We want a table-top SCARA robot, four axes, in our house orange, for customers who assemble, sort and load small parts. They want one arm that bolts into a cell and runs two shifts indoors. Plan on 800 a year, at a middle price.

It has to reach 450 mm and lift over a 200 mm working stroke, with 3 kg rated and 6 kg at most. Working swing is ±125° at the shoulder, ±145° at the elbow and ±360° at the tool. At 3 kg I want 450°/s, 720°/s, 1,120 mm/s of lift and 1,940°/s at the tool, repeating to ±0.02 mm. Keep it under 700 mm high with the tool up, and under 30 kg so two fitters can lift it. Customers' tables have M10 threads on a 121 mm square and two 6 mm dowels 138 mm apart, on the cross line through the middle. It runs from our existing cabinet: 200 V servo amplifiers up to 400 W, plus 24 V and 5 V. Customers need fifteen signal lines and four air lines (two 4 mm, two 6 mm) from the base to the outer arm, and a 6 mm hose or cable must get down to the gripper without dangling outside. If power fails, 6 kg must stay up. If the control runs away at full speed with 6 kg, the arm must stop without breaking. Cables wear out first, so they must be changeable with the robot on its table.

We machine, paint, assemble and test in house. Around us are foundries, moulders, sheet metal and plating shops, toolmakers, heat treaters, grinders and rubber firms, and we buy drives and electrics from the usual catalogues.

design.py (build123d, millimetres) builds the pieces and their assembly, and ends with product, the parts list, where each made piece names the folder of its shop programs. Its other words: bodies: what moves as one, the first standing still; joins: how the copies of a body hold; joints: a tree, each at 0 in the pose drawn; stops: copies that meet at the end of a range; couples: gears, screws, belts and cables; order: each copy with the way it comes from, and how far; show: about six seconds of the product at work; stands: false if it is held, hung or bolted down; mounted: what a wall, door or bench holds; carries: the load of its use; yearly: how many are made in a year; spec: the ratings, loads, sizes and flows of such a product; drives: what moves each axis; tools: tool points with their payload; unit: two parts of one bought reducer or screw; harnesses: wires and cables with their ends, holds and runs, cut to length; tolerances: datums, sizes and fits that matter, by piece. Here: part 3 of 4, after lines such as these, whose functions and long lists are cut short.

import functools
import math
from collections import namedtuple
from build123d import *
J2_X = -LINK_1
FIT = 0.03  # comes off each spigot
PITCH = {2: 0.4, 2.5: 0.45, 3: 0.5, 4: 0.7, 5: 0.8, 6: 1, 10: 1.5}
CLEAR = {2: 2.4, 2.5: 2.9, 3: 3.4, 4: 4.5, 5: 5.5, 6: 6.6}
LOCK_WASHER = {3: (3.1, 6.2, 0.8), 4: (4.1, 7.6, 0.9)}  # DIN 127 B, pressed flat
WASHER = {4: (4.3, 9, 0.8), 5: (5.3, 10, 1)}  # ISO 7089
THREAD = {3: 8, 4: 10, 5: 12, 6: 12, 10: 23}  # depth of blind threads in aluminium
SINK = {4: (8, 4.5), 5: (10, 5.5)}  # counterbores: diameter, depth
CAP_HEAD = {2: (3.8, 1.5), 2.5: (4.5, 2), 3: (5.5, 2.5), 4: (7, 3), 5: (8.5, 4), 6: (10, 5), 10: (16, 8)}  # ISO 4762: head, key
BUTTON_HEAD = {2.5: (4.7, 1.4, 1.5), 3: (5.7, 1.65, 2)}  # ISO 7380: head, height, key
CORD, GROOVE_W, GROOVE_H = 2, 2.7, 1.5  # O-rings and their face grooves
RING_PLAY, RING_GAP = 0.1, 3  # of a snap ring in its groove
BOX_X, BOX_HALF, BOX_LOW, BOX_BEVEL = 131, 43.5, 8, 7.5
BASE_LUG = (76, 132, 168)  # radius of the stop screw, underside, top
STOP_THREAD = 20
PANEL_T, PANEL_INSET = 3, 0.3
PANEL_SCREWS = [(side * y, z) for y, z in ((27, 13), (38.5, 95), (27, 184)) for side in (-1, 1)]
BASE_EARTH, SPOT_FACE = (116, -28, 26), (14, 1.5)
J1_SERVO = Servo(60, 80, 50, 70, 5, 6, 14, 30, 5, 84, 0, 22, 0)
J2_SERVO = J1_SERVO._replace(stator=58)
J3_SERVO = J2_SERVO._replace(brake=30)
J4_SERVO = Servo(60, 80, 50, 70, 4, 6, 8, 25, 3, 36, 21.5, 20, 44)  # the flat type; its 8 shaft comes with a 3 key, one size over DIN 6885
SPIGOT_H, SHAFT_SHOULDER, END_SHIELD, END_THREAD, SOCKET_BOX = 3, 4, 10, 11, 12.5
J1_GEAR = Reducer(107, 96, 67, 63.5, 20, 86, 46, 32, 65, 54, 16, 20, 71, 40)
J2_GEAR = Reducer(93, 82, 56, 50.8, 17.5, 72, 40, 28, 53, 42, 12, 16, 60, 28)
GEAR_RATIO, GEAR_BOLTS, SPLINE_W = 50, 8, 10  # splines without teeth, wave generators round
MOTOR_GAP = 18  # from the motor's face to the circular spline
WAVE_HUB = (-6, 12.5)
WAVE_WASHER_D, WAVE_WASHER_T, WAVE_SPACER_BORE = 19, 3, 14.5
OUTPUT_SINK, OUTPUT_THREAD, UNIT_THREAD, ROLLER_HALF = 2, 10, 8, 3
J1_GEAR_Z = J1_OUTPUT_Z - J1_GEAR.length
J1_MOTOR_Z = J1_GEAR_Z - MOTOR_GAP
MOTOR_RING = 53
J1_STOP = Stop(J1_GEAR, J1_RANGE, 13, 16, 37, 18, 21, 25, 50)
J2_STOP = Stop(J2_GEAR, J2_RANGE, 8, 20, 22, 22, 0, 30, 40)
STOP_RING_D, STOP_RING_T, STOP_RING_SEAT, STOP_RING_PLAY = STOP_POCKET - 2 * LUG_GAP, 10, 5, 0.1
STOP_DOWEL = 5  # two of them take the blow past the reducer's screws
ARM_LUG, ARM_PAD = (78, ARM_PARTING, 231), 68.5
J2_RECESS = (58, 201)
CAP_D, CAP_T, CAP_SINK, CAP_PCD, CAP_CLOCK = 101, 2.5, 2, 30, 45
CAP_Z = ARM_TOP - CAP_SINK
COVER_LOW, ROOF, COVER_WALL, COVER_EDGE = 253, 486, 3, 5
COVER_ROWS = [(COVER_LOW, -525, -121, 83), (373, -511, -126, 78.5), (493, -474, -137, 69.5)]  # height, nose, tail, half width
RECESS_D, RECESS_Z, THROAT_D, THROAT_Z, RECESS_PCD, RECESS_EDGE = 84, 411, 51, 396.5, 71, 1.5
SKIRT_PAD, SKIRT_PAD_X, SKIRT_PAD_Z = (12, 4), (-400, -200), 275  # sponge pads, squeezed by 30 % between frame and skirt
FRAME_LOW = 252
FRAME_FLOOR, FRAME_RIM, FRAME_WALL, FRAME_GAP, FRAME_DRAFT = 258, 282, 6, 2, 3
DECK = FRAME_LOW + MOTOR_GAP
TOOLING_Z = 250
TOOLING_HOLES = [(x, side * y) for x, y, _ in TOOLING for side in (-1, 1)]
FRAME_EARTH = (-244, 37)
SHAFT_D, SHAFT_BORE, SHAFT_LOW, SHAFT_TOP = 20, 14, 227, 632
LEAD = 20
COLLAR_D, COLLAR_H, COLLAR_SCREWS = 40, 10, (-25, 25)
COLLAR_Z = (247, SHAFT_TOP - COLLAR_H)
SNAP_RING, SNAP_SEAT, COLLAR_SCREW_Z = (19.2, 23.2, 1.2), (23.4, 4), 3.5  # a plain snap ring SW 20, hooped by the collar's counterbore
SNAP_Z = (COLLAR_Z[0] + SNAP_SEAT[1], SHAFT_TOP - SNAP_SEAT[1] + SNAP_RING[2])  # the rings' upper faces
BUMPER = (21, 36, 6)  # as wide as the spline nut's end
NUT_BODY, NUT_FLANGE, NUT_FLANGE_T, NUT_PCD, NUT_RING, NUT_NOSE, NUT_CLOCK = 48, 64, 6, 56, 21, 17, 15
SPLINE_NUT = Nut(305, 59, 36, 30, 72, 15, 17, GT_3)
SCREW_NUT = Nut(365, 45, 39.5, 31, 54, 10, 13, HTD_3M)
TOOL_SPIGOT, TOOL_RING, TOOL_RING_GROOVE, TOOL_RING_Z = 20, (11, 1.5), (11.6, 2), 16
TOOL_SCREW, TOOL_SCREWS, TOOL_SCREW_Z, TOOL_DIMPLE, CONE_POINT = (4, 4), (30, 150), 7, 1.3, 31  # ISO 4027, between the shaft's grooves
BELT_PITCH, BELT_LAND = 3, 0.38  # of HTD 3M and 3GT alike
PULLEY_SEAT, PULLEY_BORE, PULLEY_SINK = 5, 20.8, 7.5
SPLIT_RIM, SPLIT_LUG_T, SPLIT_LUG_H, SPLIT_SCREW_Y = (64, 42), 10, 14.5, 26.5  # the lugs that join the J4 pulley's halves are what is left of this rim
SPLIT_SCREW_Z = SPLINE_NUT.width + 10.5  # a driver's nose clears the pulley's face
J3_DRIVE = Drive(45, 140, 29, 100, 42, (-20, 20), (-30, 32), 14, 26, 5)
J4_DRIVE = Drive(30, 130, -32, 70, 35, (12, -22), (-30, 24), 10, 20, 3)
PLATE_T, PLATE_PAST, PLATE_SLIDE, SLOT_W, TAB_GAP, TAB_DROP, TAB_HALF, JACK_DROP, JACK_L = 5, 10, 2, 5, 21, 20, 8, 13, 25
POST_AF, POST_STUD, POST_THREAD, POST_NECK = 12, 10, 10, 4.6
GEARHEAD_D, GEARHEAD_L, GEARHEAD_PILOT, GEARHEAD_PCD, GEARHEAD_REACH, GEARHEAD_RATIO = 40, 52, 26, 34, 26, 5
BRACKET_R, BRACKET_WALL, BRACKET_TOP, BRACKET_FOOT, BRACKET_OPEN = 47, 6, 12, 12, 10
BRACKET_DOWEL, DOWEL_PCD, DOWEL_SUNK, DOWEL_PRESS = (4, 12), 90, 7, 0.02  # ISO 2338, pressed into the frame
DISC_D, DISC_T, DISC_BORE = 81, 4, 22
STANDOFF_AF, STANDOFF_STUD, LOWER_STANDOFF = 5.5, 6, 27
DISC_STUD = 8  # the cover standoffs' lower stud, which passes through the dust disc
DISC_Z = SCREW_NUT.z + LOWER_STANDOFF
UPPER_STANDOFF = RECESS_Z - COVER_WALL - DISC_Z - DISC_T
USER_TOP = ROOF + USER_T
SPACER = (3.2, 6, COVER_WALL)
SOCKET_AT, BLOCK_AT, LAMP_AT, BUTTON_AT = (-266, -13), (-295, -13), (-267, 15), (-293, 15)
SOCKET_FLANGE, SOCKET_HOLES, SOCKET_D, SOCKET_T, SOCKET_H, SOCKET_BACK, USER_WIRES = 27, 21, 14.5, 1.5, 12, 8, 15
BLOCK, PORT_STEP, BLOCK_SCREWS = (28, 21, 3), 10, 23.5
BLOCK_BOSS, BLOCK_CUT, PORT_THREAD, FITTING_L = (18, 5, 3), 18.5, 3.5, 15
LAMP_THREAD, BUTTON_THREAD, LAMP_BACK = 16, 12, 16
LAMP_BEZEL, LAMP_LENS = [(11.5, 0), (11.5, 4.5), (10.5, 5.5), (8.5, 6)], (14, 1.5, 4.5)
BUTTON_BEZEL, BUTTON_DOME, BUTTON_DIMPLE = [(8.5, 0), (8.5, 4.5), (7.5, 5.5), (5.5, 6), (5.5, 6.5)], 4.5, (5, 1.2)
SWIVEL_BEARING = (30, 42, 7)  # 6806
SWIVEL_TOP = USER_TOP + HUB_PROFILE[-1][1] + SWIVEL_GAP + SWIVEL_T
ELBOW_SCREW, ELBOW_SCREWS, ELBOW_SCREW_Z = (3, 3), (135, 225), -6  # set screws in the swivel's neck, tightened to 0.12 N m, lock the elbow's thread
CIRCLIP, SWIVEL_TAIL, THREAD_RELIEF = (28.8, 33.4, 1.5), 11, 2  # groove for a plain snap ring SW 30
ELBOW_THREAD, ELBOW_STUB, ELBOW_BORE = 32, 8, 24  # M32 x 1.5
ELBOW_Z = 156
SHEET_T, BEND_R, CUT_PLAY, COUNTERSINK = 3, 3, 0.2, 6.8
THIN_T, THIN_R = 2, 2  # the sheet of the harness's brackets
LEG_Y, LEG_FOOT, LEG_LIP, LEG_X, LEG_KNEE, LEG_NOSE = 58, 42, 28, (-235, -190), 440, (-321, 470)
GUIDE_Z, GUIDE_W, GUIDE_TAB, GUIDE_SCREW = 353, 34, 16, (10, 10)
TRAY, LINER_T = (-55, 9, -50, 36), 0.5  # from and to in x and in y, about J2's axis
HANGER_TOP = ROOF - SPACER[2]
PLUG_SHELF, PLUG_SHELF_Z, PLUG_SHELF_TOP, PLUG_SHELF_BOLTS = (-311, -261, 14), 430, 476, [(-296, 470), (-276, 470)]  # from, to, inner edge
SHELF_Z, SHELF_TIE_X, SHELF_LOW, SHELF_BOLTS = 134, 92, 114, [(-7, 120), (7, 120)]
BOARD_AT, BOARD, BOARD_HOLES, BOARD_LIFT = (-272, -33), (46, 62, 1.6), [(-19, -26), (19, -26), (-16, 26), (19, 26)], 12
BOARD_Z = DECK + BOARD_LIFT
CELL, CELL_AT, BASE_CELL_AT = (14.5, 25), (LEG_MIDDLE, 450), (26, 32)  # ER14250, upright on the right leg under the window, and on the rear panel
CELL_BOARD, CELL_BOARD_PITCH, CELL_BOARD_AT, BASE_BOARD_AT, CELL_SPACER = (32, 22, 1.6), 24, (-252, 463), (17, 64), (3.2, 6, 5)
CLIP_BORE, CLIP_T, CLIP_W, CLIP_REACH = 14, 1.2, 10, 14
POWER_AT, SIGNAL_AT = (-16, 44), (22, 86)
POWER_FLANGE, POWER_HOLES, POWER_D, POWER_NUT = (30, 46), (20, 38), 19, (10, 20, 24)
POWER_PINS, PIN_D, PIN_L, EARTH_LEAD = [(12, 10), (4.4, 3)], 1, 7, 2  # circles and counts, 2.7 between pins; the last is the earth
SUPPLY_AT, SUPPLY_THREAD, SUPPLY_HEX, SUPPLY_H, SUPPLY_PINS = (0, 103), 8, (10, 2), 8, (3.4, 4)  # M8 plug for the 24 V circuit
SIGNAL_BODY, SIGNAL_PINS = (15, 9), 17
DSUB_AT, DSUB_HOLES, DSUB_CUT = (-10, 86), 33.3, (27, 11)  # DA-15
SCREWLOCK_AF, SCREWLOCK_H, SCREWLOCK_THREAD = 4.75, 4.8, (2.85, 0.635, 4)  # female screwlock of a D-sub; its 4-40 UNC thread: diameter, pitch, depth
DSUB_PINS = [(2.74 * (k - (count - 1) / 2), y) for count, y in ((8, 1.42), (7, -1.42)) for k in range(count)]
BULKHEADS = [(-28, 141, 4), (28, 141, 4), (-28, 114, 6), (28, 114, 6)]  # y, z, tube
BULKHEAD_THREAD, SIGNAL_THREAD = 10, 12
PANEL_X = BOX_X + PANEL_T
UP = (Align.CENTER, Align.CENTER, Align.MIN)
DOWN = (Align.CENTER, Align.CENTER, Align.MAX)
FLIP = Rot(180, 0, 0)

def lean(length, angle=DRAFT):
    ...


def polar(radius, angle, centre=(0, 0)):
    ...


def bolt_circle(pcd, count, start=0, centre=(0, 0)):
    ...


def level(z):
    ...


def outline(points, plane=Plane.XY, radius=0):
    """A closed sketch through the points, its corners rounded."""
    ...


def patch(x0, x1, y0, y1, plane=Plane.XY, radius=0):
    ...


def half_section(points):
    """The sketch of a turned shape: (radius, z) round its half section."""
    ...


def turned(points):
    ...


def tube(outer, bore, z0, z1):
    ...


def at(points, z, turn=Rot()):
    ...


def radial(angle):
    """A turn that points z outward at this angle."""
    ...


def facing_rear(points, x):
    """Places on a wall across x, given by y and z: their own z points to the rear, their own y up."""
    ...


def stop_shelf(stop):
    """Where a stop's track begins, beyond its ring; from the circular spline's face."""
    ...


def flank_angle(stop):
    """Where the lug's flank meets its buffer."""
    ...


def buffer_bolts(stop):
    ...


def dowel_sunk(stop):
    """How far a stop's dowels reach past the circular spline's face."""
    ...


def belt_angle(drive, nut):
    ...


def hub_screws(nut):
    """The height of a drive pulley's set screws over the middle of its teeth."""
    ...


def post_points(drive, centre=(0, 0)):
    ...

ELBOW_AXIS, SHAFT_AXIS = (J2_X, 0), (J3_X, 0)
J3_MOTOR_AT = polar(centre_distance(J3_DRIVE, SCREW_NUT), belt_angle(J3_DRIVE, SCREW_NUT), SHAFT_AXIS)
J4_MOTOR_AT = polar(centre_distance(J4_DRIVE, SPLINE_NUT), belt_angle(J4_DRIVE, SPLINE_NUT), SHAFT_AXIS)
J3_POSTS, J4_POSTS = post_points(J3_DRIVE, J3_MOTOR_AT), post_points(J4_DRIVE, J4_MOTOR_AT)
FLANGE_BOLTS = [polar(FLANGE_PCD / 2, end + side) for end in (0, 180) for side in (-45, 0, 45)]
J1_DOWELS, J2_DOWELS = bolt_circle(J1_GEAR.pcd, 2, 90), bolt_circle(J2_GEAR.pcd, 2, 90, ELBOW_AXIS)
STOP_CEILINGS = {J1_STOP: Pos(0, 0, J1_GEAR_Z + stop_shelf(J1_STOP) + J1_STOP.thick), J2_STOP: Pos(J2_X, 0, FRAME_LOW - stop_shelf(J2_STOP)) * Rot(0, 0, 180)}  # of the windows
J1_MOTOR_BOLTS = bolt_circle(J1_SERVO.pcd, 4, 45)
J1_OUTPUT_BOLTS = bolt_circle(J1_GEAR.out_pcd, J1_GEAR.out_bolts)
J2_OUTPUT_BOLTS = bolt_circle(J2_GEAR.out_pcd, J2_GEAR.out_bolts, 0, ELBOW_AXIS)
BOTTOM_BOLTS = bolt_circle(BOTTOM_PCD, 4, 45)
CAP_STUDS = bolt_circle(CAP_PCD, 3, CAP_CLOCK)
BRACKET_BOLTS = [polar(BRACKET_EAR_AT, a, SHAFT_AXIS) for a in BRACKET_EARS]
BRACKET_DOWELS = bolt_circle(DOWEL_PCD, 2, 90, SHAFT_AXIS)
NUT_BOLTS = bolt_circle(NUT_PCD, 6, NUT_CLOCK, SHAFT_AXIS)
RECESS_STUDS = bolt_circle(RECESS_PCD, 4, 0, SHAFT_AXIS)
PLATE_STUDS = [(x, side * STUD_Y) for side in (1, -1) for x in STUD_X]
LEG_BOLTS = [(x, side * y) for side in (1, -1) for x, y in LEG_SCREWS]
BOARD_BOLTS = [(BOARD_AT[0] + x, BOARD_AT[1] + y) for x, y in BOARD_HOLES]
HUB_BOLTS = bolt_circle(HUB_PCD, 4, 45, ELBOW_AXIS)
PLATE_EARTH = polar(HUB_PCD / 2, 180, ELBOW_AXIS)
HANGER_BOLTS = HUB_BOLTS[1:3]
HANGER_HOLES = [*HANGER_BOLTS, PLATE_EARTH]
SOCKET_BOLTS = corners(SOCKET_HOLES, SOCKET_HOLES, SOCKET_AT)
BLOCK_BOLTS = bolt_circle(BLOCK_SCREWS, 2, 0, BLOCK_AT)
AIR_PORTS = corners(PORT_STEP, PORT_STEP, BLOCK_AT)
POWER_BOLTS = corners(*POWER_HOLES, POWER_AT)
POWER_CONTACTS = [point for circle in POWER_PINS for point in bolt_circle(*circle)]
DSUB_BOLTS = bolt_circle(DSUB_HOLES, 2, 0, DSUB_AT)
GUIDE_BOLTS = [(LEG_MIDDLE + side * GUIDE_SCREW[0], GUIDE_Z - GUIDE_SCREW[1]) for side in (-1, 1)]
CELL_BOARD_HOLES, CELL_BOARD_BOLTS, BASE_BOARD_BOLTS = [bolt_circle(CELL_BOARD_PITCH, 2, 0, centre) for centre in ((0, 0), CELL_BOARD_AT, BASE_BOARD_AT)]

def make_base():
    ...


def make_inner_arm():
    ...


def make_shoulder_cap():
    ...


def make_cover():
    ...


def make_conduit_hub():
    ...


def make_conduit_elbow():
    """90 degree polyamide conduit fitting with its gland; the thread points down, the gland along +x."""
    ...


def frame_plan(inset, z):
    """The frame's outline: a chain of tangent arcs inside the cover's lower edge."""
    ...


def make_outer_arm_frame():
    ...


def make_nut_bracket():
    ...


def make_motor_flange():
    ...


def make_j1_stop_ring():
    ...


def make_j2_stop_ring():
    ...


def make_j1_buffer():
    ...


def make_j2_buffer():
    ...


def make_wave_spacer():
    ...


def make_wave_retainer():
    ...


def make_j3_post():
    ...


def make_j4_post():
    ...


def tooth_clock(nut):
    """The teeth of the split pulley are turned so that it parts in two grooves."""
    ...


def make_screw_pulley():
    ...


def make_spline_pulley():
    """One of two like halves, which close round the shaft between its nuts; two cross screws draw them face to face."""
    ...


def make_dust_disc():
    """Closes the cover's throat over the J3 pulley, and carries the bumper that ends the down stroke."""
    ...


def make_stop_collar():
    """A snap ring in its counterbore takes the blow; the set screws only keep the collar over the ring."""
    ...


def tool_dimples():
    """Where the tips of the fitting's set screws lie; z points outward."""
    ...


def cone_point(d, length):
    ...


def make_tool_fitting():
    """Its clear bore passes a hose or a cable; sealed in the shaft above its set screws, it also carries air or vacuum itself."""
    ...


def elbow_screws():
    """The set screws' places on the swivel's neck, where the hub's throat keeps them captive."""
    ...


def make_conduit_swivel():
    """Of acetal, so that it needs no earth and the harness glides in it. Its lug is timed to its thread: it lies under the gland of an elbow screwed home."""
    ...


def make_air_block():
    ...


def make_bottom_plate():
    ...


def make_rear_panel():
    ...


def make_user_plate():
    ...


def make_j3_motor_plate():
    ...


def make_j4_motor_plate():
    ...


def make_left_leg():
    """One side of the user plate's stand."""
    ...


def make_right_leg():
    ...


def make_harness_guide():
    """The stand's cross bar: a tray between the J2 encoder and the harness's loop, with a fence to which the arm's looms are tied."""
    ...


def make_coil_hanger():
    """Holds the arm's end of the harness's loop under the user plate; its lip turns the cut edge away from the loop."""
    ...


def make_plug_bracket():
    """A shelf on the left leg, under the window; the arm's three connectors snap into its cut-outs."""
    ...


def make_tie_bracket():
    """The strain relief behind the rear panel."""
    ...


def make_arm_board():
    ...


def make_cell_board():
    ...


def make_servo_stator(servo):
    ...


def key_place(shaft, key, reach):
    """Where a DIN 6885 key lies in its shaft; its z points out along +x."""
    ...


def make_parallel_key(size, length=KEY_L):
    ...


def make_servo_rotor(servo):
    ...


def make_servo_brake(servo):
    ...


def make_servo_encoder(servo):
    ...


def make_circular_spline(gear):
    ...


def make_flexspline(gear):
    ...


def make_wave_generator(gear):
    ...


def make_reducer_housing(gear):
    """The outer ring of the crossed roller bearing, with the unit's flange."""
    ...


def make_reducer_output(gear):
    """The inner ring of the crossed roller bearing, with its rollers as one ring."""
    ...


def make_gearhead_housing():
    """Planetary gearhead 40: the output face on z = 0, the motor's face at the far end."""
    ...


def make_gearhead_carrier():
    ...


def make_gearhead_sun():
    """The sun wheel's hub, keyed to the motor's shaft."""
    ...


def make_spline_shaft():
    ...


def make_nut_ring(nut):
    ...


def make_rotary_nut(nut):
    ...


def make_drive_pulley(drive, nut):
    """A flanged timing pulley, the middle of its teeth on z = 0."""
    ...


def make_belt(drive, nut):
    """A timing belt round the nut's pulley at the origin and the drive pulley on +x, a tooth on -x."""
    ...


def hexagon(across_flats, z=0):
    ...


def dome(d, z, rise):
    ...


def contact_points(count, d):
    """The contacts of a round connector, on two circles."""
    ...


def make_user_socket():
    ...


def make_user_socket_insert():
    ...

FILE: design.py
def make_lamp_holder():
    with BuildPart() as holder:
        revolve(half_section([(0, -LAMP_BACK), (LAMP_THREAD / 2, -LAMP_BACK), (LAMP_THREAD / 2, 0), *LAMP_BEZEL, (0, LAMP_BEZEL[-1][1])]), Axis.Z)
    return holder.part


def make_lamp_lens():
    (d, side, rise), z = LAMP_LENS, LAMP_BEZEL[-1][1]
    with BuildPart() as lens:
        add(tube(d, 0, z, z + side))
        add(dome(d, z + side, rise))
    return lens.part


def make_brake_button():
    r, z = BUTTON_BEZEL[-1]
    with BuildPart() as button:
        revolve(half_section([(0, -LAMP_BACK), (BUTTON_THREAD / 2, -LAMP_BACK), (BUTTON_THREAD / 2, 0), *BUTTON_BEZEL, (0, z)]), Axis.Z)
        add(dome(2 * r, z, BUTTON_DOME))
        with Locations((0, 0, z + BUTTON_DOME)):
            Hole(BUTTON_DIMPLE[0] / 2, BUTTON_DIMPLE[1])
    return button.part


def make_port_plug():
    with BuildPart() as plug:
        extrude(hexagon(8), 3.5)
        Cylinder(5 / 2, PORT_THREAD, align=DOWN)
        with Locations((0, 0, 3.5)):
            Box(10, 1, 1.6, rotation=(0, 0, 30), mode=Mode.SUBTRACT)
    return plug.part


def make_push_in_fitting(hose):
    with BuildPart() as fitting:
        Cylinder(hose / 2 + 2, FITTING_L, align=UP)
        Cylinder(5 / 2, PORT_THREAD, align=DOWN)
        extrude(hexagon(2.5), FITTING_L, both=True, mode=Mode.SUBTRACT)
        add(tube(hose, 0, 3, FITTING_L), mode=Mode.SUBTRACT)
    return fitting.part


def make_air_bulkhead(hose):
    with BuildPart() as bulkhead:
        extrude(hexagon(13), 6.5)
        revolve(half_section([(0, 0), (8, 0), (8, 5), (6, 6.5), (0, 6.5)]), Axis.Z, mode=Mode.INTERSECT)
        Cylinder(BULKHEAD_THREAD / 2, FITTING_L, align=DOWN)
        Hole(3 / 2)
        add(tube(hose, 0, -FITTING_L, -3), mode=Mode.SUBTRACT)
        add(tube(5, 0, 1, 6.5), mode=Mode.SUBTRACT)  # M5 port
    return bulkhead.part


def make_power_connector():
    start, end, flats = POWER_NUT
    with BuildPart() as connector:
        extrude(Rot(0, 0, 30) * hexagon(flats, start), end - start)
        revolve(half_section([(0, start), (flats / 2, start), (flats / 2 + 3, start + 2), (flats / 2 + 3, end - 3), (flats / 2 - 2, end), (0, end)]), Axis.Z, mode=Mode.INTERSECT)
        with BuildSketch():
            RectangleRounded(*POWER_FLANGE, 3)
        extrude(amount=SOCKET_T)
        add(tube(POWER_D, 0, -SOCKET_BACK, end + 1))
        add(tube(POWER_D - 3, 0, start, end + 1), mode=Mode.SUBTRACT)
        for points, length in ((POWER_CONTACTS[:-1], PIN_L), (POWER_CONTACTS[-1:], PIN_L + EARTH_LEAD)):
            with Locations(at(points, start)):
                Cylinder(PIN_D / 2, length, align=UP)
        with GridLocations(*POWER_HOLES, 2, 2):
            Hole(CLEAR[3] / 2)
    return connector.part


def make_supply_plug():
    flats, height = SUPPLY_HEX
    with BuildPart() as plug:
        extrude(hexagon(flats), height)
        add(tube(SUPPLY_THREAD, 0, -SOCKET_BACK, SUPPLY_H))
        add(tube(SUPPLY_THREAD - 2, 0, height, SUPPLY_H), mode=Mode.SUBTRACT)
        with Locations(at(bolt_circle(*SUPPLY_PINS), height)):
            Cylinder(PIN_D / 2, SUPPLY_H - height - 1, align=UP)
    return plug.part


def make_signal_socket():
    d, height = SIGNAL_BODY
    with BuildPart() as socket:
        Cylinder(d / 2, height, align=UP)
        chamfer(socket.edges().sort_by(Axis.Z)[-1], 0.8)
        Cylinder(SIGNAL_THREAD / 2, SOCKET_BACK, align=DOWN)
        with Locations(at(contact_points(SIGNAL_PINS, SIGNAL_THREAD), height)):
            Hole(0.5, 6)
    return socket.part


def make_user_dsub():  # DA-15
    with BuildPart() as socket:
        with BuildSketch():
            RectangleRounded(39.2, 12.5, 1)
        extrude(amount=1)
        extrude(outline([(-12.3, 3.9), (-11, -3.9), (11, -3.9), (12.3, 3.9)], radius=2), 6)
        Box(DSUB_CUT[0] - 1, DSUB_CUT[1] - 1, SOCKET_BACK, align=DOWN)
        with Locations(at(DSUB_PINS, 6)):
            Hole(0.55, 4)
        with PolarLocations(DSUB_HOLES / 2, 2):
            Hole(3.1 / 2)
    return socket.part


def make_screwlock():
    """Holds the D-sub socket on the panel, and takes a locking screw of the user's plug."""
    d, _, depth = SCREWLOCK_THREAD
    with BuildPart() as lock:
        extrude(hexagon(SCREWLOCK_AF), SCREWLOCK_H)
        Cylinder(3 / 2, STANDOFF_STUD, align=DOWN)
        with Locations((0, 0, SCREWLOCK_H)):
            Hole(d / 2, depth)
    return lock.part


def make_backup_cell():
    with BuildPart() as cell:
        Cylinder(CELL[0] / 2, CELL[1])
    return cell.part


def make_cell_clip():
    """A nylon P-clip, smaller than the cell that it grips, its foot on the -y side."""
    r = CLIP_BORE / 2 + CLIP_T
    with BuildPart() as clip:
        Cylinder(r, CLIP_W)
        extrude(patch(0, CLIP_REACH + 5, -r, 2 * CLIP_T - r), CLIP_W / 2, both=True)
        Hole(CLIP_BORE / 2)
        with Locations((CLIP_REACH, 0, 0)):
            Cylinder(CLEAR[3] / 2, 4 * r, rotation=(90, 0, 0), mode=Mode.SUBTRACT)
    return clip.part


# ---- Standard parts
@functools.cache
def make_cap_screw(d, length):
    head, key = CAP_HEAD[d]
    with BuildPart() as screw:
        Cylinder(head / 2, d, align=UP)
        chamfer(screw.edges().sort_by(Axis.Z)[-1], d / 10)
        Cylinder(d / 2, length, align=DOWN)
        extrude(hexagon(key, d), -0.55 * d, mode=Mode.SUBTRACT)
    return screw.part


@functools.cache
def make_button_screw(d, length):
    head, height, key = BUTTON_HEAD[d]
    with BuildPart() as screw:
        Cylinder(head / 2, 0.15 * height, align=UP)
        add(dome(head, 0.15 * height, height))
        split(bisect_by=level(height), keep=Keep.BOTTOM)
        Cylinder(d / 2, length, align=DOWN)
        extrude(hexagon(key, height), -0.6 * height, mode=Mode.SUBTRACT)
    return screw.part


def make_countersunk_screw(d, length):
    head = 1.12 * d
    with BuildPart() as screw:
        revolve(half_section([(0, 0), (head, 0), (d / 2, d / 2 - head), (d / 2, -length), (0, -length)]), Axis.Z)
        extrude(hexagon(2), -0.4 * d, mode=Mode.SUBTRACT)
    return screw.part


@functools.cache
def make_set_screw(d, length):
    with BuildPart() as screw:
        Cylinder(d / 2, length, align=DOWN)
        chamfer(screw.edges().sort_by(Axis.Z)[0], d / 6)
        extrude(hexagon(d / 2), -d / 2, mode=Mode.SUBTRACT)
    return screw.part


@functools.cache
def make_hex_nut(d, flats, height):
    with BuildPart() as nut:
        extrude(hexagon(flats), height)
        Hole(d / 2)
    return nut.part


def make_dome_nut():  # DIN 1587 M3
    with BuildPart() as nut:
        extrude(hexagon(5.5), 2.4)
        Cylinder(2.6, 3.6, align=UP)
        add(dome(5.2, 3.6, 2.4))
        Cylinder(3 / 2, 3.6, align=UP, mode=Mode.SUBTRACT)
    return nut.part


def make_clinch_stud(length):
    with BuildPart() as stud:
        Cylinder(3 / 2, length, align=UP)
    return stud.part


@functools.cache
def make_standoff(length, top_stud=0, stud=STANDOFF_STUD):
    """A hexagon standoff M3 with a stud below, and a tapped hole or a second stud above."""
    with BuildPart() as standoff:
        extrude(hexagon(STANDOFF_AF), length)
        Cylinder(3 / 2, stud, align=DOWN)
        if top_stud:
            add(tube(3, 0, length, length + top_stud))
        else:
            add(tube(3, 0, length - STANDOFF_STUD, length), mode=Mode.SUBTRACT)
    return standoff.part


@functools.cache
def make_washer(bore, d, thickness):
    with BuildPart() as washer:
        Cylinder(d / 2, thickness, align=UP)
        Hole(bore / 2)
    return washer.part


def make_retaining_ring(bore, d, thickness):
    with BuildPart() as ring:
        Cylinder(d / 2, thickness, align=DOWN)
        Hole(bore / 2)
        Box(d, RING_GAP, 2 * thickness, align=(Align.MIN, Align.CENTER, Align.CENTER), mode=Mode.SUBTRACT)
    return ring.part

@functools.cache
def make_pin(d, length):
    with BuildPart() as pin:
        Cylinder(d / 2, length, align=UP)
        chamfer(pin.edges().filter_by(GeomType.CIRCLE), d / 10)
    return pin.part


def make_cone_set_screw():  # ISO 4027, its tip on z = 0
    d, length = TOOL_SCREW
    with BuildPart() as screw:
        add(cone_point(d, length))
        extrude(hexagon(d / 2, length), -1.5, mode=Mode.SUBTRACT)
    return screw.part


def make_skirt_pad():
    with BuildPart() as pad:
        Cylinder(SKIRT_PAD[0] / 2, SKIRT_PAD[1], align=UP)
    return pad.part


def make_tray_liner():
    with BuildPart() as liner:
        extrude(patch(*TRAY, radius=3), LINER_T)
    return liner.part


def make_swivel_bearing(outer):
    """One ring of a 6806; the inner one carries the balls as one ring."""
    bore, d, width = SWIVEL_BEARING
    middle, half = (bore + d) / 4, 1.8 + FIT * outer
    with BuildPart() as ring:
        add(tube(d, 2 * middle + 2, 0, width) if outer else tube(2 * middle - 2, bore, 0, width))
        add(turned([(middle - half, width / 2), (middle, width / 2 - half), (middle + half, width / 2), (middle, width / 2 + half)]), mode=Mode.SUBTRACT if outer else Mode.ADD)
    return ring.part


@functools.cache
def make_o_ring(bore, cord=CORD):
    with BuildPart() as ring:
        Torus((bore + cord) / 2, cord / 2)
    return ring.part


# ---- Places
J1_MOTOR = Pos(0, 0, J1_MOTOR_Z)
J2_MOTOR = Pos(J2_X, 0, DECK) * Rot(0, 180, 0)
J3_PLATE = Pos(*J3_MOTOR_AT, DECK + J3_DRIVE.post)
J4_PLATE = Pos(*J4_MOTOR_AT, DECK + J4_DRIVE.post)
GEARHEAD = J4_PLATE * Pos(0, 0, PLATE_T) * FLIP
J3_MOTOR, J4_MOTOR = J3_PLATE, GEARHEAD * Pos(0, 0, -GEARHEAD_L)
J1_UNIT, J2_UNIT = J1_MOTOR * Pos(0, 0, MOTOR_GAP), J2_MOTOR * Pos(0, 0, MOTOR_GAP)
UPPER_ELBOW = Pos(J2_X, 0, SWIVEL_TOP)
LOWER_ELBOW = Plane(origin=(PANEL_X, 0, ELBOW_Z), x_dir=(0, 0, 1), z_dir=(1, 0, 0)).location
CLIP_LIFT = CLIP_BORE / 2 + CLIP_T
CELLS = [Pos(CELL_AT[0], CLIP_LIFT - LEG_Y, CELL_AT[1]) * Rot(0, 180, 0), Pos(BOX_X - CLIP_LIFT, *BASE_CELL_AT) * Rot(0, 0, 90) * Rot(0, 180, 0)]
CELL_BOARDS = [Plane(origin=(CELL_BOARD_AT[0], CELL_SPACER[2] - LEG_Y, CELL_BOARD_AT[1]), x_dir=(-1, 0, 0), z_dir=(0, 1, 0)).location,
               Plane(origin=(BOX_X - CELL_SPACER[2], *BASE_BOARD_AT), x_dir=(0, -1, 0), z_dir=(-1, 0, 0)).location]
TERMINAL_T = 0.8  # ring terminal on bare metal under each earth screw
EARTH_TERMINALS = facing_rear([BASE_EARTH[1:]], BASE_EARTH[0] + TERMINAL_T) + at([FRAME_EARTH], DECK + TERMINAL_T)
PLATE_TERMINAL = Pos(*PLATE_EARTH, HANGER_TOP - THIN_T - TERMINAL_T) * FLIP


def pulley_z(nut):
    return nut.z + NUT_NOSE - PULLEY_SEAT


def pulley_screws(nut):
    return at(bolt_circle(nut.pcd, 4, 45), NUT_NOSE - PULLEY_SEAT + nut.width - SINK[4][1])


def belt_place(drive, nut):
    return Pos(*SHAFT_AXIS, pulley_z(nut) + nut.width / 2) * Rot(0, 0, belt_angle(drive, nut))


def nut_place(drive, nut):
    """A nut is turned so that a groove of its pulley takes the belt's first tooth."""
    return Pos(*SHAFT_AXIS, nut.z) * Rot(0, 0, belt_angle(drive, nut) + 180 / nut.teeth - tooth_clock(nut) + 360 / nut.teeth * round(-belt_angle(drive, nut) * nut.teeth / 360 - 0.5))


def pulley_turn(drive, nut):
    return belt_angle(drive, nut) + 180 / drive.teeth * (drive.belt_teeth % 2 == 0)


def pulley_place(drive, nut, centre):
    return Pos(*centre, pulley_z(nut) + nut.width / 2) * Rot(0, 0, pulley_turn(drive, nut))


def jack_place(plate, drive, out):
    return plate * Pos(drive.posts_x + out, drive.posts_y[1], -JACK_DROP) * radial(0)


def rim_place(x, side):
    """A place on the outside of the frame's rim; its z points at the cover's skirt."""
    inset = COVER_WALL + FRAME_GAP + lean(SKIRT_PAD_Z - FRAME_LOW, FRAME_DRAFT)
    outside = Vector(x, side * COVER_ROWS[0][3], SKIRT_PAD_Z)
    point = frame_plan(inset, SKIRT_PAD_Z).closest_points(outside)[0]
    return Plane(origin=point, z_dir=(outside - point).normalized() + Vector(0, 0, lean(1, FRAME_DRAFT))).location


SCREW_NUT_PLACE, SPLINE_NUT_PLACE = nut_place(J3_DRIVE, SCREW_NUT), nut_place(J4_DRIVE, SPLINE_NUT)
PULLEY_HALVES = [SPLINE_NUT_PLACE * Pos(0, 0, NUT_NOSE - PULLEY_SEAT) * Rot(0, 0, angle) for angle in (90, 270)]
SPLIT_SCREWS = [half * Pos(-SPLIT_LUG_T, SPLIT_SCREW_Y, SPLIT_SCREW_Z) * radial(180) for half in PULLEY_HALVES]
SHAFT = SPLINE_NUT_PLACE * Pos(0, 0, SHAFT_LOW - SPLINE_NUT.z)
COLLARS = [SHAFT * Pos(0, 0, COLLAR_Z[0] + COLLAR_H - SHAFT_LOW) * FLIP, SHAFT * Pos(0, 0, COLLAR_Z[1] - SHAFT_LOW)]
J3_PULLEY, J4_PULLEY = pulley_place(J3_DRIVE, SCREW_NUT, J3_MOTOR_AT), pulley_place(J4_DRIVE, SPLINE_NUT, J4_MOTOR_AT)
J3_ROTOR, J4_CARRIER = J3_MOTOR * Rot(0, 0, pulley_turn(J3_DRIVE, SCREW_NUT)), GEARHEAD * Rot(0, 0, -pulley_turn(J4_DRIVE, SPLINE_NUT))

if __name__ == "__main__":
    screw, set_screw, hex_nut, o_ring = make_cap_screw, make_set_screw, make_hex_nut, make_o_ring
    spacer, retainer, motor_key, collar, elbow = make_wave_spacer(), make_wave_retainer(), make_parallel_key(J1_SERVO.key), make_stop_collar(), make_conduit_elbow()
    j3_post, j4_post, dome_nut, plug, stud, sunk_screw = make_j3_post(), make_j4_post(), make_dome_nut(), make_port_plug(), make_clinch_stud(12), make_countersunk_screw(3, 8)
    bearing_outer, bearing_inner, small_key, cone_screw = make_swivel_bearing(True), make_swivel_bearing(False), make_parallel_key(J4_SERVO.key), make_cone_set_screw()
    fitting, bulkhead = {d: make_push_in_fitting(d) for d in (4, 6)}, {d: make_air_bulkhead(d) for d in (4, 6)}
    geared, plates = (J1_MOTOR, J2_MOTOR), ((J3_PLATE, J3_DRIVE), (J4_PLATE, J4_DRIVE))
    nuts, pulleys = ((SPLINE_NUT_PLACE, SPLINE_NUT), (SCREW_NUT_PLACE, SCREW_NUT)), ((J3_PULLEY, J3_DRIVE, SCREW_NUT), (J4_PULLEY, J4_DRIVE, SPLINE_NUT))
    post_tops = [plate * place for plate, drive in plates for place in at(post_points(drive), PLATE_T)]
    buffer_heels = [(stop, ceiling * place) for stop, ceiling in STOP_CEILINGS.items() for place in at(buffer_bolts(stop), -stop.thick, FLIP)]
    bearings = [Pos(J2_X, 0, USER_TOP + k * SWIVEL_BEARING[2]) for k in range(2)]
    j1_buffer, j2_buffer, snap_ring, dowel, skirt_pad, cell, clip = make_j1_buffer(), make_j2_buffer(), make_retaining_ring(*SNAP_RING), make_pin(*BRACKET_DOWEL), make_skirt_pad(), make_backup_cell(), make_cell_clip()
    cell_board, button_screw, pulley_half = make_cell_board(), make_button_screw, make_spline_pulley()
    assembly = Compound(children=[
        Pos() * make_base(),  # Base-1
        Pos(0, 0, 0.5) * make_bottom_plate(),  # Bottom plate-1
        *[place * sunk_screw for place in at(BOTTOM_BOLTS, 0.5, FLIP)],  # Bottom screw
        *[Pos(x - lug[0], 0, lug[2]) * screw(10, STOP_THREAD) for x, lug in ((0, BASE_LUG), (J2_X, ARM_LUG))],  # Stop screw
        *[place * make_washer(*LOCK_WASHER[4]) for place in EARTH_TERMINALS],  # Earth washer
        *[place * Pos(0, 0, LOCK_WASHER[4][2]) * screw(4, 8) for place in EARTH_TERMINALS],  # Earth screw

        J1_MOTOR * make_motor_flange(),  # J1 motor flange-1
        *[place * screw(5, 16) for place in at(FLANGE_BOLTS, J1_GEAR_Z - SINK[5][1])],  # Flange screw
        J1_MOTOR * make_servo_stator(J1_SERVO),  # J1 motor stator-1
        J1_MOTOR * make_servo_rotor(J1_SERVO),  # J1 motor rotor-1
        J1_MOTOR * make_servo_encoder(J1_SERVO),  # J1 encoder-1
        J1_UNIT * make_wave_generator(J1_GEAR),  # J1 wave generator-1
        J1_UNIT * make_circular_spline(J1_GEAR),  # J1 circular spline-1
        J1_UNIT * make_flexspline(J1_GEAR),  # J1 flexspline-1
        J1_UNIT * make_reducer_housing(J1_GEAR),  # J1 crossed roller outer ring-1
        J1_UNIT * make_reducer_output(J1_GEAR),  # J1 crossed roller inner ring-1
        J2_MOTOR * make_servo_stator(J2_SERVO),  # J2 motor stator-1
        J2_MOTOR * make_servo_rotor(J2_SERVO),  # J2 motor rotor-1
        J2_MOTOR * make_servo_encoder(J2_SERVO),  # J2 encoder-1
        J2_UNIT * make_wave_generator(J2_GEAR),  # J2 wave generator-1
        J2_UNIT * make_circular_spline(J2_GEAR),  # J2 circular spline-1
        J2_UNIT * make_flexspline(J2_GEAR),  # J2 flexspline-1
        J2_UNIT * make_reducer_housing(J2_GEAR),  # J2 crossed roller outer ring-1
        J2_UNIT * make_reducer_output(J2_GEAR),  # J2 crossed roller inner ring-1
        *[J1_MOTOR * place * screw(5, 14) for place in at(J1_MOTOR_BOLTS, -J1_SERVO.flange, FLIP)],  # J1 motor screw
        *[J2_MOTOR * place * screw(5, 16) for place in at(J1_MOTOR_BOLTS, -J2_SERVO.flange, FLIP)],  # Motor screw
        *[motor * Pos(0, 0, GROOVE_H / 2) * o_ring(MOTOR_RING) for motor in geared],  # Motor O-ring
        *[motor * key_place(J1_SERVO.shaft, J1_SERVO.key, J1_SERVO.reach) * motor_key for motor in (*geared, J3_ROTOR)],  # Motor key
        *[motor * Pos(0, 0, SHAFT_SHOULDER) * spacer for motor in geared],  # Wave spacer
        *[motor * Pos(0, 0, MOTOR_GAP + WAVE_HUB[1]) * retainer for motor in geared],  # Wave retainer
        *[motor * Pos(0, 0, MOTOR_GAP + WAVE_HUB[1] + WAVE_WASHER_T) * screw(5, 12) for motor in geared],  # Retainer screw
        J1_UNIT * Pos(0, 0, J1_GEAR.flange) * make_j1_stop_ring(),  # J1 stop ring-1
        J2_UNIT * Pos(0, 0, J2_GEAR.flange) * make_j2_stop_ring(),  # J2 stop ring-1
        *[J1_UNIT * Pos(0, 0, stop_shelf(J1_STOP) + J1_STOP.thick / 2) * turn * Rot(0, 0, flank_angle(J1_STOP)) * j1_buffer for turn in (Rot(), FLIP)],  # J1 buffer
        *[J2_UNIT * Pos(0, 0, stop_shelf(J2_STOP) + J2_STOP.thick / 2) * turn * Rot(0, 0, flank_angle(J2_STOP)) * j2_buffer for turn in (Rot(), FLIP)],  # J2 buffer
        *[place * make_washer(*WASHER[5]) for _, place in buffer_heels],  # Buffer washer
        *[place * Pos(0, 0, WASHER[5][2]) * screw(5, stop.screw) for stop, place in buffer_heels[:2]],  # J1 buffer screw
        *[place * Pos(0, 0, WASHER[5][2]) * screw(5, stop.screw) for stop, place in buffer_heels[2:]],  # J2 buffer screw
        *[place * make_pin(STOP_DOWEL, J1_STOP.dowel) for place in at(J1_DOWELS, J1_GEAR_Z - dowel_sunk(J1_STOP))],  # J1 dowel
        *[place * make_pin(STOP_DOWEL, J2_STOP.dowel) for place in at(J2_DOWELS, FRAME_LOW + dowel_sunk(J2_STOP), FLIP)],  # J2 dowel
        *[unit * place * screw(5, 35) for unit, gear in ((J1_UNIT, J1_GEAR), (J2_UNIT, J2_GEAR)) for place in at(bolt_circle(gear.pcd, GEAR_BOLTS, 22.5), gear.flange + STOP_RING_SEAT)],  # Reducer screw
        J1_UNIT * Pos(0, 0, -GROOVE_H / 2) * o_ring(J1_GEAR.seat_ring),  # J1 seat O-ring-1
        J2_UNIT * Pos(0, 0, -GROOVE_H / 2) * o_ring(J2_GEAR.seat_ring),  # J2 seat O-ring-1
        J1_UNIT * Pos(0, 0, J1_GEAR.length + GROOVE_H / 2) * o_ring(J1_GEAR.out_ring),  # J1 output O-ring-1
        J2_UNIT * Pos(0, 0, J2_GEAR.length + GROOVE_H / 2) * o_ring(J2_GEAR.out_ring),  # J2 output O-ring-1

        Pos() * make_inner_arm(),  # Inner arm-1
        *[place * screw(4, 16) for place in at(J1_OUTPUT_BOLTS, CAP_Z - SINK[4][1])],  # J1 output screw
        *[place * screw(4, 20) for place in at(J2_OUTPUT_BOLTS, J2_RECESS[1], FLIP)],  # J2 output screw
        Pos(0, 0, CAP_Z) * make_shoulder_cap(),  # Shoulder cap-1
        *[place * set_screw(3, 12) for place in at(CAP_STUDS, CAP_Z + CAP_T + 3)],  # Cap stud
        *[place * dome_nut for place in at(CAP_STUDS, CAP_Z + CAP_T) + at(RECESS_STUDS, RECESS_Z) + at(PLATE_STUDS, USER_TOP)],  # Dome nut

        Pos() * make_outer_arm_frame(),  # Outer arm frame-1
        *[place * screw(6, 8) for place in at(TOOLING_HOLES, TOOLING_Z, FLIP)],  # Tooling screw
        Pos(*SHAFT_AXIS, SPLINE_NUT.z) * make_nut_ring(SPLINE_NUT),  # Spline nut bearing ring-1
        SPLINE_NUT_PLACE * make_rotary_nut(SPLINE_NUT),  # Ball spline nut-1
        *[place * pulley_half for place in PULLEY_HALVES],  # J4 nut pulley
        *[place * screw(4, 2 * SPLIT_LUG_T) for place in SPLIT_SCREWS],  # Pulley cross screw
        Pos(*SHAFT_AXIS, SPLINE_NUT.z) * make_nut_bracket(),  # Nut bracket-1
        *[place * dowel for place in at(BRACKET_DOWELS, SPLINE_NUT.z - DOWEL_SUNK)],  # Bracket dowel
        *[place * screw(4, 20) for place in at(BRACKET_BOLTS, SPLINE_NUT.z + BRACKET_FOOT)],  # Bracket screw
        Pos(*SHAFT_AXIS, SCREW_NUT.z) * make_nut_ring(SCREW_NUT),  # Screw nut bearing ring-1
        SCREW_NUT_PLACE * make_rotary_nut(SCREW_NUT),  # Ball screw nut-1
        SCREW_NUT_PLACE * Pos(0, 0, NUT_NOSE - PULLEY_SEAT) * make_screw_pulley(),  # J3 nut pulley-1
        *[place * screw(4, 12) for _, nut in nuts for place in at(NUT_BOLTS, nut.z + NUT_FLANGE_T)],  # Ring screw
        *[SPLINE_NUT_PLACE * place * screw(4, 12) for place in pulley_screws(SPLINE_NUT)],  # Pulley screw
        *[SCREW_NUT_PLACE * place * screw(4, 10) for place in pulley_screws(SCREW_NUT)],  # J3 pulley screw
        SHAFT * make_spline_shaft(),  # Screw spline shaft-1
        *[place * collar for place in COLLARS],  # Stop collar
        *[place * Pos(0, 0, COLLAR_SCREW_Z) * radial(a) * Pos(0, 0, SHAFT_D / 2 + 8) * set_screw(4, 8) for place in COLLARS for a in COLLAR_SCREWS],  # Collar set screw
        *[SHAFT * Pos(0, 0, z - SHAFT_LOW) * snap_ring for z in SNAP_Z],  # Collar snap ring
        SHAFT * make_tool_fitting(),  # Tool fitting-1
        SHAFT * Pos(0, 0, TOOL_RING_Z) * o_ring(*TOOL_RING),  # Tool O-ring-1
        *[SHAFT * place * cone_screw for place in tool_dimples()],  # Tool set screw
        *[Pos(*SHAFT_AXIS, z) * make_washer(*BUMPER) for z in (COLLAR_Z[0] + COLLAR_H, DISC_Z + DISC_T)],  # Bumper

        *[place * j3_post for place in at(J3_POSTS, DECK, Rot(0, 0, 30))],  # J3 post
        *[place * j4_post for place in at(J4_POSTS, DECK, Rot(0, 0, 30))],  # J4 post
        J3_PLATE * make_j3_motor_plate(),  # J3 motor plate-1
        J4_PLATE * make_j4_motor_plate(),  # J4 motor plate-1
        *[place * make_washer(*WASHER[4]) for place in post_tops],  # Plate washer
        *[place * Pos(0, 0, WASHER[4][2]) * screw(4, 12) for place in post_tops],  # Plate screw
        *[jack_place(plate, drive, POST_AF / 2 + JACK_L) * screw(4, JACK_L) for plate, drive in plates],  # Tension screw
        *[jack_place(plate, drive, TAB_GAP + PLATE_T) * hex_nut(4, 7, 2.2) for plate, drive in plates],  # Tension nut
        J3_MOTOR * make_servo_stator(J3_SERVO),  # J3 motor stator-1
        J3_ROTOR * make_servo_rotor(J3_SERVO),  # J3 motor rotor-1
        J3_MOTOR * make_servo_brake(J3_SERVO),  # J3 brake-1
        J3_MOTOR * make_servo_encoder(J3_SERVO),  # J3 encoder-1
        J3_PULLEY * make_drive_pulley(J3_DRIVE, SCREW_NUT),  # J3 drive pulley-1
        belt_place(J3_DRIVE, SCREW_NUT) * make_belt(J3_DRIVE, SCREW_NUT),  # J3 belt-1
        J4_MOTOR * make_servo_stator(J4_SERVO),  # J4 motor stator-1
        J4_MOTOR * make_servo_rotor(J4_SERVO),  # J4 motor rotor-1
        J4_MOTOR * make_servo_brake(J4_SERVO),  # J4 brake-1
        J4_MOTOR * make_servo_encoder(J4_SERVO),  # J4 encoder-1
        *[J3_MOTOR * place * screw(5, 12) for place in at(J1_MOTOR_BOLTS, -J3_SERVO.flange, FLIP)],  # J3 motor screw
        *[J4_MOTOR * place * screw(4, 12) for place in at(bolt_circle(J4_SERVO.pcd, 4, 45), -J4_SERVO.flange, FLIP)],  # J4 motor screw
        GEARHEAD * make_gearhead_housing(),  # Gearhead housing-1
        GEARHEAD * make_gearhead_sun(),  # Gearhead sun-1
        J4_CARRIER * make_gearhead_carrier(),  # Gearhead carrier-1
        J4_CARRIER * key_place(J4_DRIVE.bore, J4_DRIVE.key, GEARHEAD_REACH) * small_key,  # Gearhead key-1
        J4_MOTOR * key_place(J4_SERVO.shaft, J4_SERVO.key, J4_SERVO.reach) * small_key,  # Gearhead key-2
        *[GEARHEAD * place * screw(4, 10) for place in at(bolt_circle(GEARHEAD_PCD, 4, 45), PLATE_T)],  # Gearhead screw
        J4_PULLEY * make_drive_pulley(J4_DRIVE, SPLINE_NUT),  # J4 drive pulley-1
        belt_place(J4_DRIVE, SPLINE_NUT) * make_belt(J4_DRIVE, SPLINE_NUT),  # J4 belt-1
        *[place * Pos(0, 0, hub_screws(nut)) * radial(a) * Pos(0, 0, drive.bore / 2 + 5) * set_screw(4, 5) for place, drive, nut in pulleys for a in (90, 180)],  # Pulley set screw

        *[place * make_standoff(LOWER_STANDOFF) for place in at(RECESS_STUDS, SCREW_NUT.z)],  # Disc standoff
        Pos(*SHAFT_AXIS, DISC_Z) * make_dust_disc(),  # Dust disc-1
        *[place * make_standoff(UPPER_STANDOFF, STANDOFF_STUD, DISC_STUD) for place in at(RECESS_STUDS, DISC_Z + DISC_T)],  # Cover standoff
        *[place * make_standoff(BOARD_LIFT) for place in at(BOARD_BOLTS, DECK)],  # Board standoff
        Pos(*BOARD_AT, BOARD_Z) * make_arm_board(),  # Arm board-1
        *[place * screw(3, 6) for place in at(BOARD_BOLTS, BOARD_Z + BOARD[2])],  # Board screw
        Pos() * make_left_leg(),  # Left stand leg-1
        Pos() * make_right_leg(),  # Right stand leg-1
        *[place * screw(4, 10) for place in at(LEG_BOLTS, DECK + SHEET_T)],  # Leg screw
        *[place * stud for place in at(PLATE_STUDS, ROOF - COVER_WALL - SHEET_T)],  # Plate stud

        Pos(J2_X, 0, GUIDE_Z) * make_harness_guide(),  # Harness guide-1
        *[Pos(x, side * (LEG_Y + SHEET_T), z) * radial(90 * side) * screw(3, 6) for side in (1, -1) for x, z in GUIDE_BOLTS],  # Guide screw
        Pos(J2_X, 0, GUIDE_Z + THIN_T) * make_tray_liner(),  # Tray liner-1
        Pos() * make_plug_bracket(),  # Plug bracket-1
        *[Pos(x, LEG_Y - THIN_T, z) * radial(-90) * screw(3, 5) for x, z in PLUG_SHELF_BOLTS],  # Plug bracket screw
        *[place * cell_board for place in CELL_BOARDS],  # Cell board
        *[board * place * make_washer(*CELL_SPACER) for board in CELL_BOARDS for place in at(CELL_BOARD_HOLES, -CELL_SPACER[2])],  # Cell board spacer
        *[board * place * screw(3, 10) for board in CELL_BOARDS for place in at(CELL_BOARD_HOLES, CELL_BOARD[2])],  # Cell board screw
        *[place * cell for place in CELLS],  # Backup cell
        *[place * clip for place in CELLS],  # Cell clip
        *[place * Pos(CLIP_REACH, 2 * CLIP_T - CLIP_LIFT, 0) * radial(90) * screw(3, 5) for place in CELLS],  # Clip screw

        *[rim_place(x, side) * skirt_pad for side in (1, -1) for x in SKIRT_PAD_X],  # Skirt pad
        Pos() * make_cover(),  # Cover-1
        *[place * make_washer(*SPACER) for place in at(PLATE_STUDS, ROOF - COVER_WALL) + at(HANGER_HOLES, HANGER_TOP)],  # Plate spacer
        Pos(0, 0, ROOF) * make_user_plate(),  # User plate-1
        Pos(*SOCKET_AT, USER_TOP) * make_user_socket(),  # User socket-1
        Pos(*SOCKET_AT, USER_TOP) * make_user_socket_insert(),  # User socket insert-1
        *[place * button_screw(2.5, 5) for place in at(SOCKET_BOLTS, USER_TOP + SOCKET_T)],  # Socket screw
        Pos(*BLOCK_AT, USER_TOP) * make_air_block(),  # Air block-1
        *[place * screw(2, 6) for place in at(BLOCK_BOLTS, USER_TOP + BLOCK[2])],  # Block screw
        *[place * plug for place in at(AIR_PORTS, USER_TOP + BLOCK[2])],  # Port plug
        *[place * fitting[4] for place in at(AIR_PORTS[::2], USER_TOP - BLOCK_BOSS[1], FLIP)],  # Small air fitting
        *[place * fitting[6] for place in at(AIR_PORTS[1::2], USER_TOP - BLOCK_BOSS[1], FLIP)],  # Large air fitting
        Pos(*LAMP_AT, USER_TOP) * make_lamp_holder(),  # Lamp holder-1
        Pos(*LAMP_AT, USER_TOP) * make_lamp_lens(),  # Lamp lens-1
        Pos(*LAMP_AT, ROOF) * FLIP * hex_nut(LAMP_THREAD, 19, 2.5),  # Lamp nut-1
        Pos(*BUTTON_AT, USER_TOP) * make_brake_button(),  # Brake release button-1
        Pos(*BUTTON_AT, ROOF) * FLIP * hex_nut(BUTTON_THREAD, 15, 2.5),  # Button nut-1
        Pos(J2_X, 0, USER_TOP) * make_conduit_hub(),  # Conduit hub-1
        *[place * screw(3, 8) for place in at(HUB_BOLTS[::3], ROOF, FLIP)],  # Hub screw
        Pos() * make_coil_hanger(),  # Coil hanger-1
        *[place * screw(3, 14) for place in at(HANGER_BOLTS, HANGER_TOP - THIN_T, FLIP)],  # Hanger screw
        PLATE_TERMINAL * make_washer(*LOCK_WASHER[3]),  # Plate earth washer-1
        PLATE_TERMINAL * Pos(0, 0, LOCK_WASHER[3][2]) * screw(3, 14),  # Plate earth screw-1
        *[place * bearing_outer for place in bearings],  # Swivel bearing outer ring
        *[place * bearing_inner for place in bearings],  # Swivel bearing inner ring
        UPPER_ELBOW * make_conduit_swivel(),  # Conduit swivel-1
        Pos(J2_X, 0, USER_TOP) * make_retaining_ring(*CIRCLIP),  # Swivel circlip-1
        *[place * elbow for place in (LOWER_ELBOW, UPPER_ELBOW)],  # Conduit elbow
        *[UPPER_ELBOW * place * set_screw(*ELBOW_SCREW) for place in elbow_screws()],  # Elbow set screw

        Plane.YZ.offset(BOX_X).location * make_rear_panel(),  # Rear panel-1
        *[place * button_screw(3, 8) for place in facing_rear(PANEL_SCREWS, PANEL_X)],  # Panel screw
        Pos() * make_tie_bracket(),  # Tie bracket-1
        *[place * FLIP * screw(3, 5) for place in facing_rear(SHELF_BOLTS, BOX_X - THIN_T)],  # Tie bracket screw
        LOWER_ELBOW * Pos(0, 0, -PANEL_T) * FLIP * hex_nut(ELBOW_THREAD, 36, 4),  # Elbow nut-1
        *[place * make_power_connector() for place in facing_rear([POWER_AT], PANEL_X)],  # Power connector
        *[place * make_signal_socket() for place in facing_rear([SIGNAL_AT], PANEL_X)],  # Signal socket
        *[place * FLIP * hex_nut(SIGNAL_THREAD, 15, 2.5) for place in facing_rear([SIGNAL_AT], BOX_X)],  # Signal socket nut
        *[place * make_supply_plug() for place in facing_rear([SUPPLY_AT], PANEL_X)],  # Supply plug
        *[place * FLIP * hex_nut(SUPPLY_THREAD, SUPPLY_HEX[0], 2.5) for place in facing_rear([SUPPLY_AT], BOX_X)],  # Supply plug nut
        *[place * make_user_dsub() for place in facing_rear([DSUB_AT], PANEL_X)],  # Base user socket
        *[place * screw(3, 6) for place in facing_rear(POWER_BOLTS, PANEL_X + SOCKET_T)],  # Connector screw
        *[place * make_screwlock() for place in facing_rear(DSUB_BOLTS, PANEL_X + 1)],  # Screwlock
        *[place * bulkhead[4] for place in facing_rear(BULKHEADS[:2], PANEL_X)],  # Small air bulkhead
        *[place * bulkhead[6] for place in facing_rear(BULKHEADS[2:], PANEL_X)],  # Large air bulkhead
        *[place * FLIP * hex_nut(BULKHEAD_THREAD, 13, 3) for place in facing_rear(BULKHEADS, BOX_X)],  # Bulkhead nut
    ])


# ---- Pieces
ORANGE = "#e0722a paint"


def made(folder, material, finish, **more):
    return {"folder": folder, "material": material, "finish": finish, **more}


def bought(name, material, finish, grams, **more):
    return {"bought": name, "material": material, "finish": finish, "grams": grams, **more}


def thread(d, start, end, points=((0, 0),), male=False, pitch=None):
    return [{"male": male, "d": d, "pitch": pitch or PITCH[d], "from": [x, y, start], "to": [x, y, end]} for x, y in points]


def cross_threads(d, bore, outside, z, angles):
    return [{"male": False, "d": d, "pitch": PITCH[d], "from": [*polar(bore / 2, a), z], "to": [*polar(outside / 2, a), z]} for a in angles]


def lock_nut(d, pitch, flats, height):
    return bought(f"hex lock nut M{d}x{pitch}, {flats} across flats, {height} high", "brass", "nickel", round(0.007 * height * (flats ** 2 - 0.9 * d ** 2), 1), threads=thread(d, 0, height, pitch=pitch))


def servo_pieces(axis, servo, rating, grams, brake="", brake_grams=0):
    name = f"AC servo motor {rating}, 200 V, 3000 rpm (6000 at most), {servo.square} flange, with oil seal and 17-bit multi-turn encoder" + (f", holding brake {brake}" if servo.brake else "")
    pieces = {f"{axis} motor stator": bought(name, "aluminium", "black paint", round(0.66 * grams)),
              f"{axis} motor rotor": bought(name, "steel", "bright steel", round(0.26 * grams), threads=thread(5, servo.reach, servo.reach - END_THREAD) if servo != J4_SERVO else []),
              f"{axis} encoder": bought(name, "PBT", "dark red plastic", round(0.08 * grams))}
    return pieces | ({f"{axis} brake": bought(name, "steel", "dark grey paint", brake_grams)} if servo.brake else {})


def reducer_pieces(axis, gear, size, torque, grams):
    name = f"strain wave reducer, cup unit {size} with sealed crossed roller bearing, {GEAR_RATIO} to 1, {torque} N m, ordered with two pin holes {STOP_DOWEL} H7 in its flange"
    return {f"{axis} wave generator": bought(name, "bearing steel", "bright steel", round(0.11 * grams)),
            f"{axis} circular spline": bought(name, "cast iron", "grey steel", round(0.27 * grams)),
            f"{axis} flexspline": bought(name, "alloy steel", "bright steel", round(0.06 * grams)),
            f"{axis} crossed roller outer ring": bought(name, "bearing steel", "blackened steel", round(0.38 * grams)),
            f"{axis} crossed roller inner ring": bought(name, "bearing steel", "ground steel", round(0.18 * grams), threads=thread(4, gear.length, gear.length - OUTPUT_THREAD, bolt_circle(gear.out_pcd, gear.out_bolts))),
            f"{axis} seat O-ring": {"bought": f"ORING {gear.seat_ring}x{CORD}"}, f"{axis} output O-ring": {"bought": f"ORING {gear.out_ring}x{CORD}"}}


def belt_pieces(axis, drive, nut, grams):
    set_screws = cross_threads(4, drive.bore, drive.hub, hub_screws(nut), (90, 180))
    return {f"{axis} drive pulley": bought(f"timing pulley {nut.form.name}, {drive.teeth} teeth, {nut.belt} mm belt, bore {drive.bore}, keyway", "aluminium", "aluminium", grams, threads=set_screws),
            f"{axis} belt": bought(f"timing belt round-tooth 3 mm, {nut.form.name}, {nut.belt} wide, endless, {drive.belt_teeth * BELT_PITCH} long, {drive.belt_teeth} teeth", "rubber", "black rubber", nut.belt, flexible=True),
            f"{axis} nut pulley": made(f"{axis.lower()}_nut_pulley", "aluminium 6061-T6", "anodised aluminium"),
            f"{axis} motor plate": made(f"{axis.lower()}_motor_plate", "mild steel S235", "zinc steel"),
            f"{axis} post": made(f"{axis.lower()}_post", "free-cutting steel 11SMnPb30", "blackened steel", threads=thread(6, -2 * PITCH[6], -POST_STUD, male=True) + thread(4, drive.post, drive.post - POST_THREAD))}


def standoff_piece(length, top_stud=0, stud=STANDOFF_STUD):
    top = thread(3, length, length + top_stud, male=True) if top_stud else thread(3, length, length - STANDOFF_STUD)
    ends = f"male-male, studs {stud} and {top_stud} long" if top_stud else "male-female"
    return bought(f"hexagon standoff M3 x {length}, {ends}", "steel", "zinc steel", round(0.2 * length, 1), threads=thread(3, 0, -stud, male=True) + top)


BALL_SCREW = (f"ball screw spline {SHAFT_D} x {LEAD}, left hand, hollow, {SHAFT_TOP - SHAFT_LOW} long, ends machined to order, one matched and preloaded unit "
              "with rotary screw nut and rotary spline nut on angular contact bearings, both flanges up, static moment 144 N m")
SOCKET_NAME, LAMP_NAME = f"flanged circular socket, {USER_WIRES} contacts, 30 V 2 A", "pilot lamp 16 mm, blue LED, 24 V 0.4 W"
# All screws of the drives, the shaft and the stops, and the cap's studs, go in with medium threadlocker.
STANDARD = {"ISO4762 M2x6": ["Block screw"], "ISO7380 M2.5x5": ["Socket screw"], "ISO7380 M3x8": ["Panel screw"], "ISO4762 M3x5": ["Clip screw", "Tie bracket screw", "Plug bracket screw"],
            "ISO4762 M3x6": ["Board screw", "Guide screw", "Connector screw"], "ISO4762 M3x8": ["Hub screw"], "ISO4762 M3x10": ["Cell board screw"], "ISO4762 M3x14": ["Hanger screw", "Plate earth screw"],
            "ISO4762 M4x8": ["Earth screw"], "ISO4762 M4x10": ["Gearhead screw", "Leg screw", "J3 pulley screw"], "ISO4762 M4x12": ["Ring screw", "Pulley screw", "Plate screw", "J4 motor screw"],
            "ISO4762 M4x16": ["J1 output screw"], "ISO4762 M4x20": ["J2 output screw", "Bracket screw", "Pulley cross screw"], f"ISO4762 M4x{JACK_L}": ["Tension screw"],
            f"ISO4762 M5x{J1_STOP.screw}": ["J1 buffer screw"], f"ISO4762 M5x{J2_STOP.screw}": ["J2 buffer screw"], "ISO7089 M5": ["Buffer washer"],
            "ISO4762 M5x12": ["Retainer screw", "J3 motor screw"], "ISO4762 M5x14": ["J1 motor screw"], "ISO4762 M5x16": ["Flange screw", "Motor screw"], "ISO4762 M5x35": ["Reducer screw"],
            "ISO4762 M6x8": ["Tooling screw"], f"ISO4762 M10x{STOP_THREAD}": ["Stop screw"], "ISO10642 M3x8": ["Bottom screw"],
            "ISO4026 M{}x{}".format(*ELBOW_SCREW): ["Elbow set screw"], "ISO4026 M3x12": ["Cap stud"], "ISO4026 M4x5": ["Pulley set screw"], "ISO4026 M4x8": ["Collar set screw"], "DIN1587 M3": ["Dome nut"], "ISO4035 M4": ["Tension nut"],
            "ISO7089 M4": ["Plate washer"], "STUD M3x12": ["Plate stud"], "ISO2338 {}x{}".format(*BRACKET_DOWEL): ["Bracket dowel"],
            f"ORING {MOTOR_RING}x{CORD}": ["Motor O-ring"], "ORING {}x{}".format(*TOOL_RING): ["Tool O-ring"]}
BRIGHT = ["Stop screw", "Tooling screw", "Block screw", "Socket screw", "Panel screw", "Connector screw", "Collar set screw", "Dome nut"]
PIECES = {
    "Base": made("base", "aluminium A356", ORANGE),
    "Inner arm": made("inner_arm", "aluminium A356", ORANGE, threads=thread(3, CAP_Z, CAP_Z - THREAD[3], CAP_STUDS)),
    "Outer arm frame": made("outer_arm_frame", "aluminium A356", ORANGE, threads=thread(6, DECK, DECK - 12, J3_POSTS + J4_POSTS)),
    "Nut bracket": made("nut_bracket", "aluminium A356", "cast aluminium"),
    "Cover": made("cover", "ABS", "#e0722a plastic"),
    "Shoulder cap": made("shoulder_cap", "aluminium 5052-H32", ORANGE),
    "J1 motor flange": made("j1_motor_flange", "aluminium 6061-T6", "aluminium"),
    **{f"{axis} stop ring": made(f"{axis.lower()}_stop_ring", "aluminium 7075-T6", "aluminium") for axis in ("J1", "J2")},
    **{f"{axis} buffer": made(f"{axis.lower()}_buffer", "TPU", "black plastic") for axis in ("J1", "J2")},
    "Wave spacer": made("wave_spacer", "free-cutting steel 11SMnPb30", "blackened steel"),
    "Wave retainer": made("wave_retainer", "free-cutting steel 11SMnPb30", "blackened steel"),
    "Stop collar": made("stop_collar", "stainless steel 303", "stainless steel"),
    "Tool fitting": made("tool_fitting", "alloy steel 42CrMo4+QT", "blackened steel"),
    "Dust disc": made("dust_disc", "wear steel 450 HB", "blackened steel"),
    "Conduit hub": made("conduit_hub", "aluminium 6061-T6", "aluminium"),
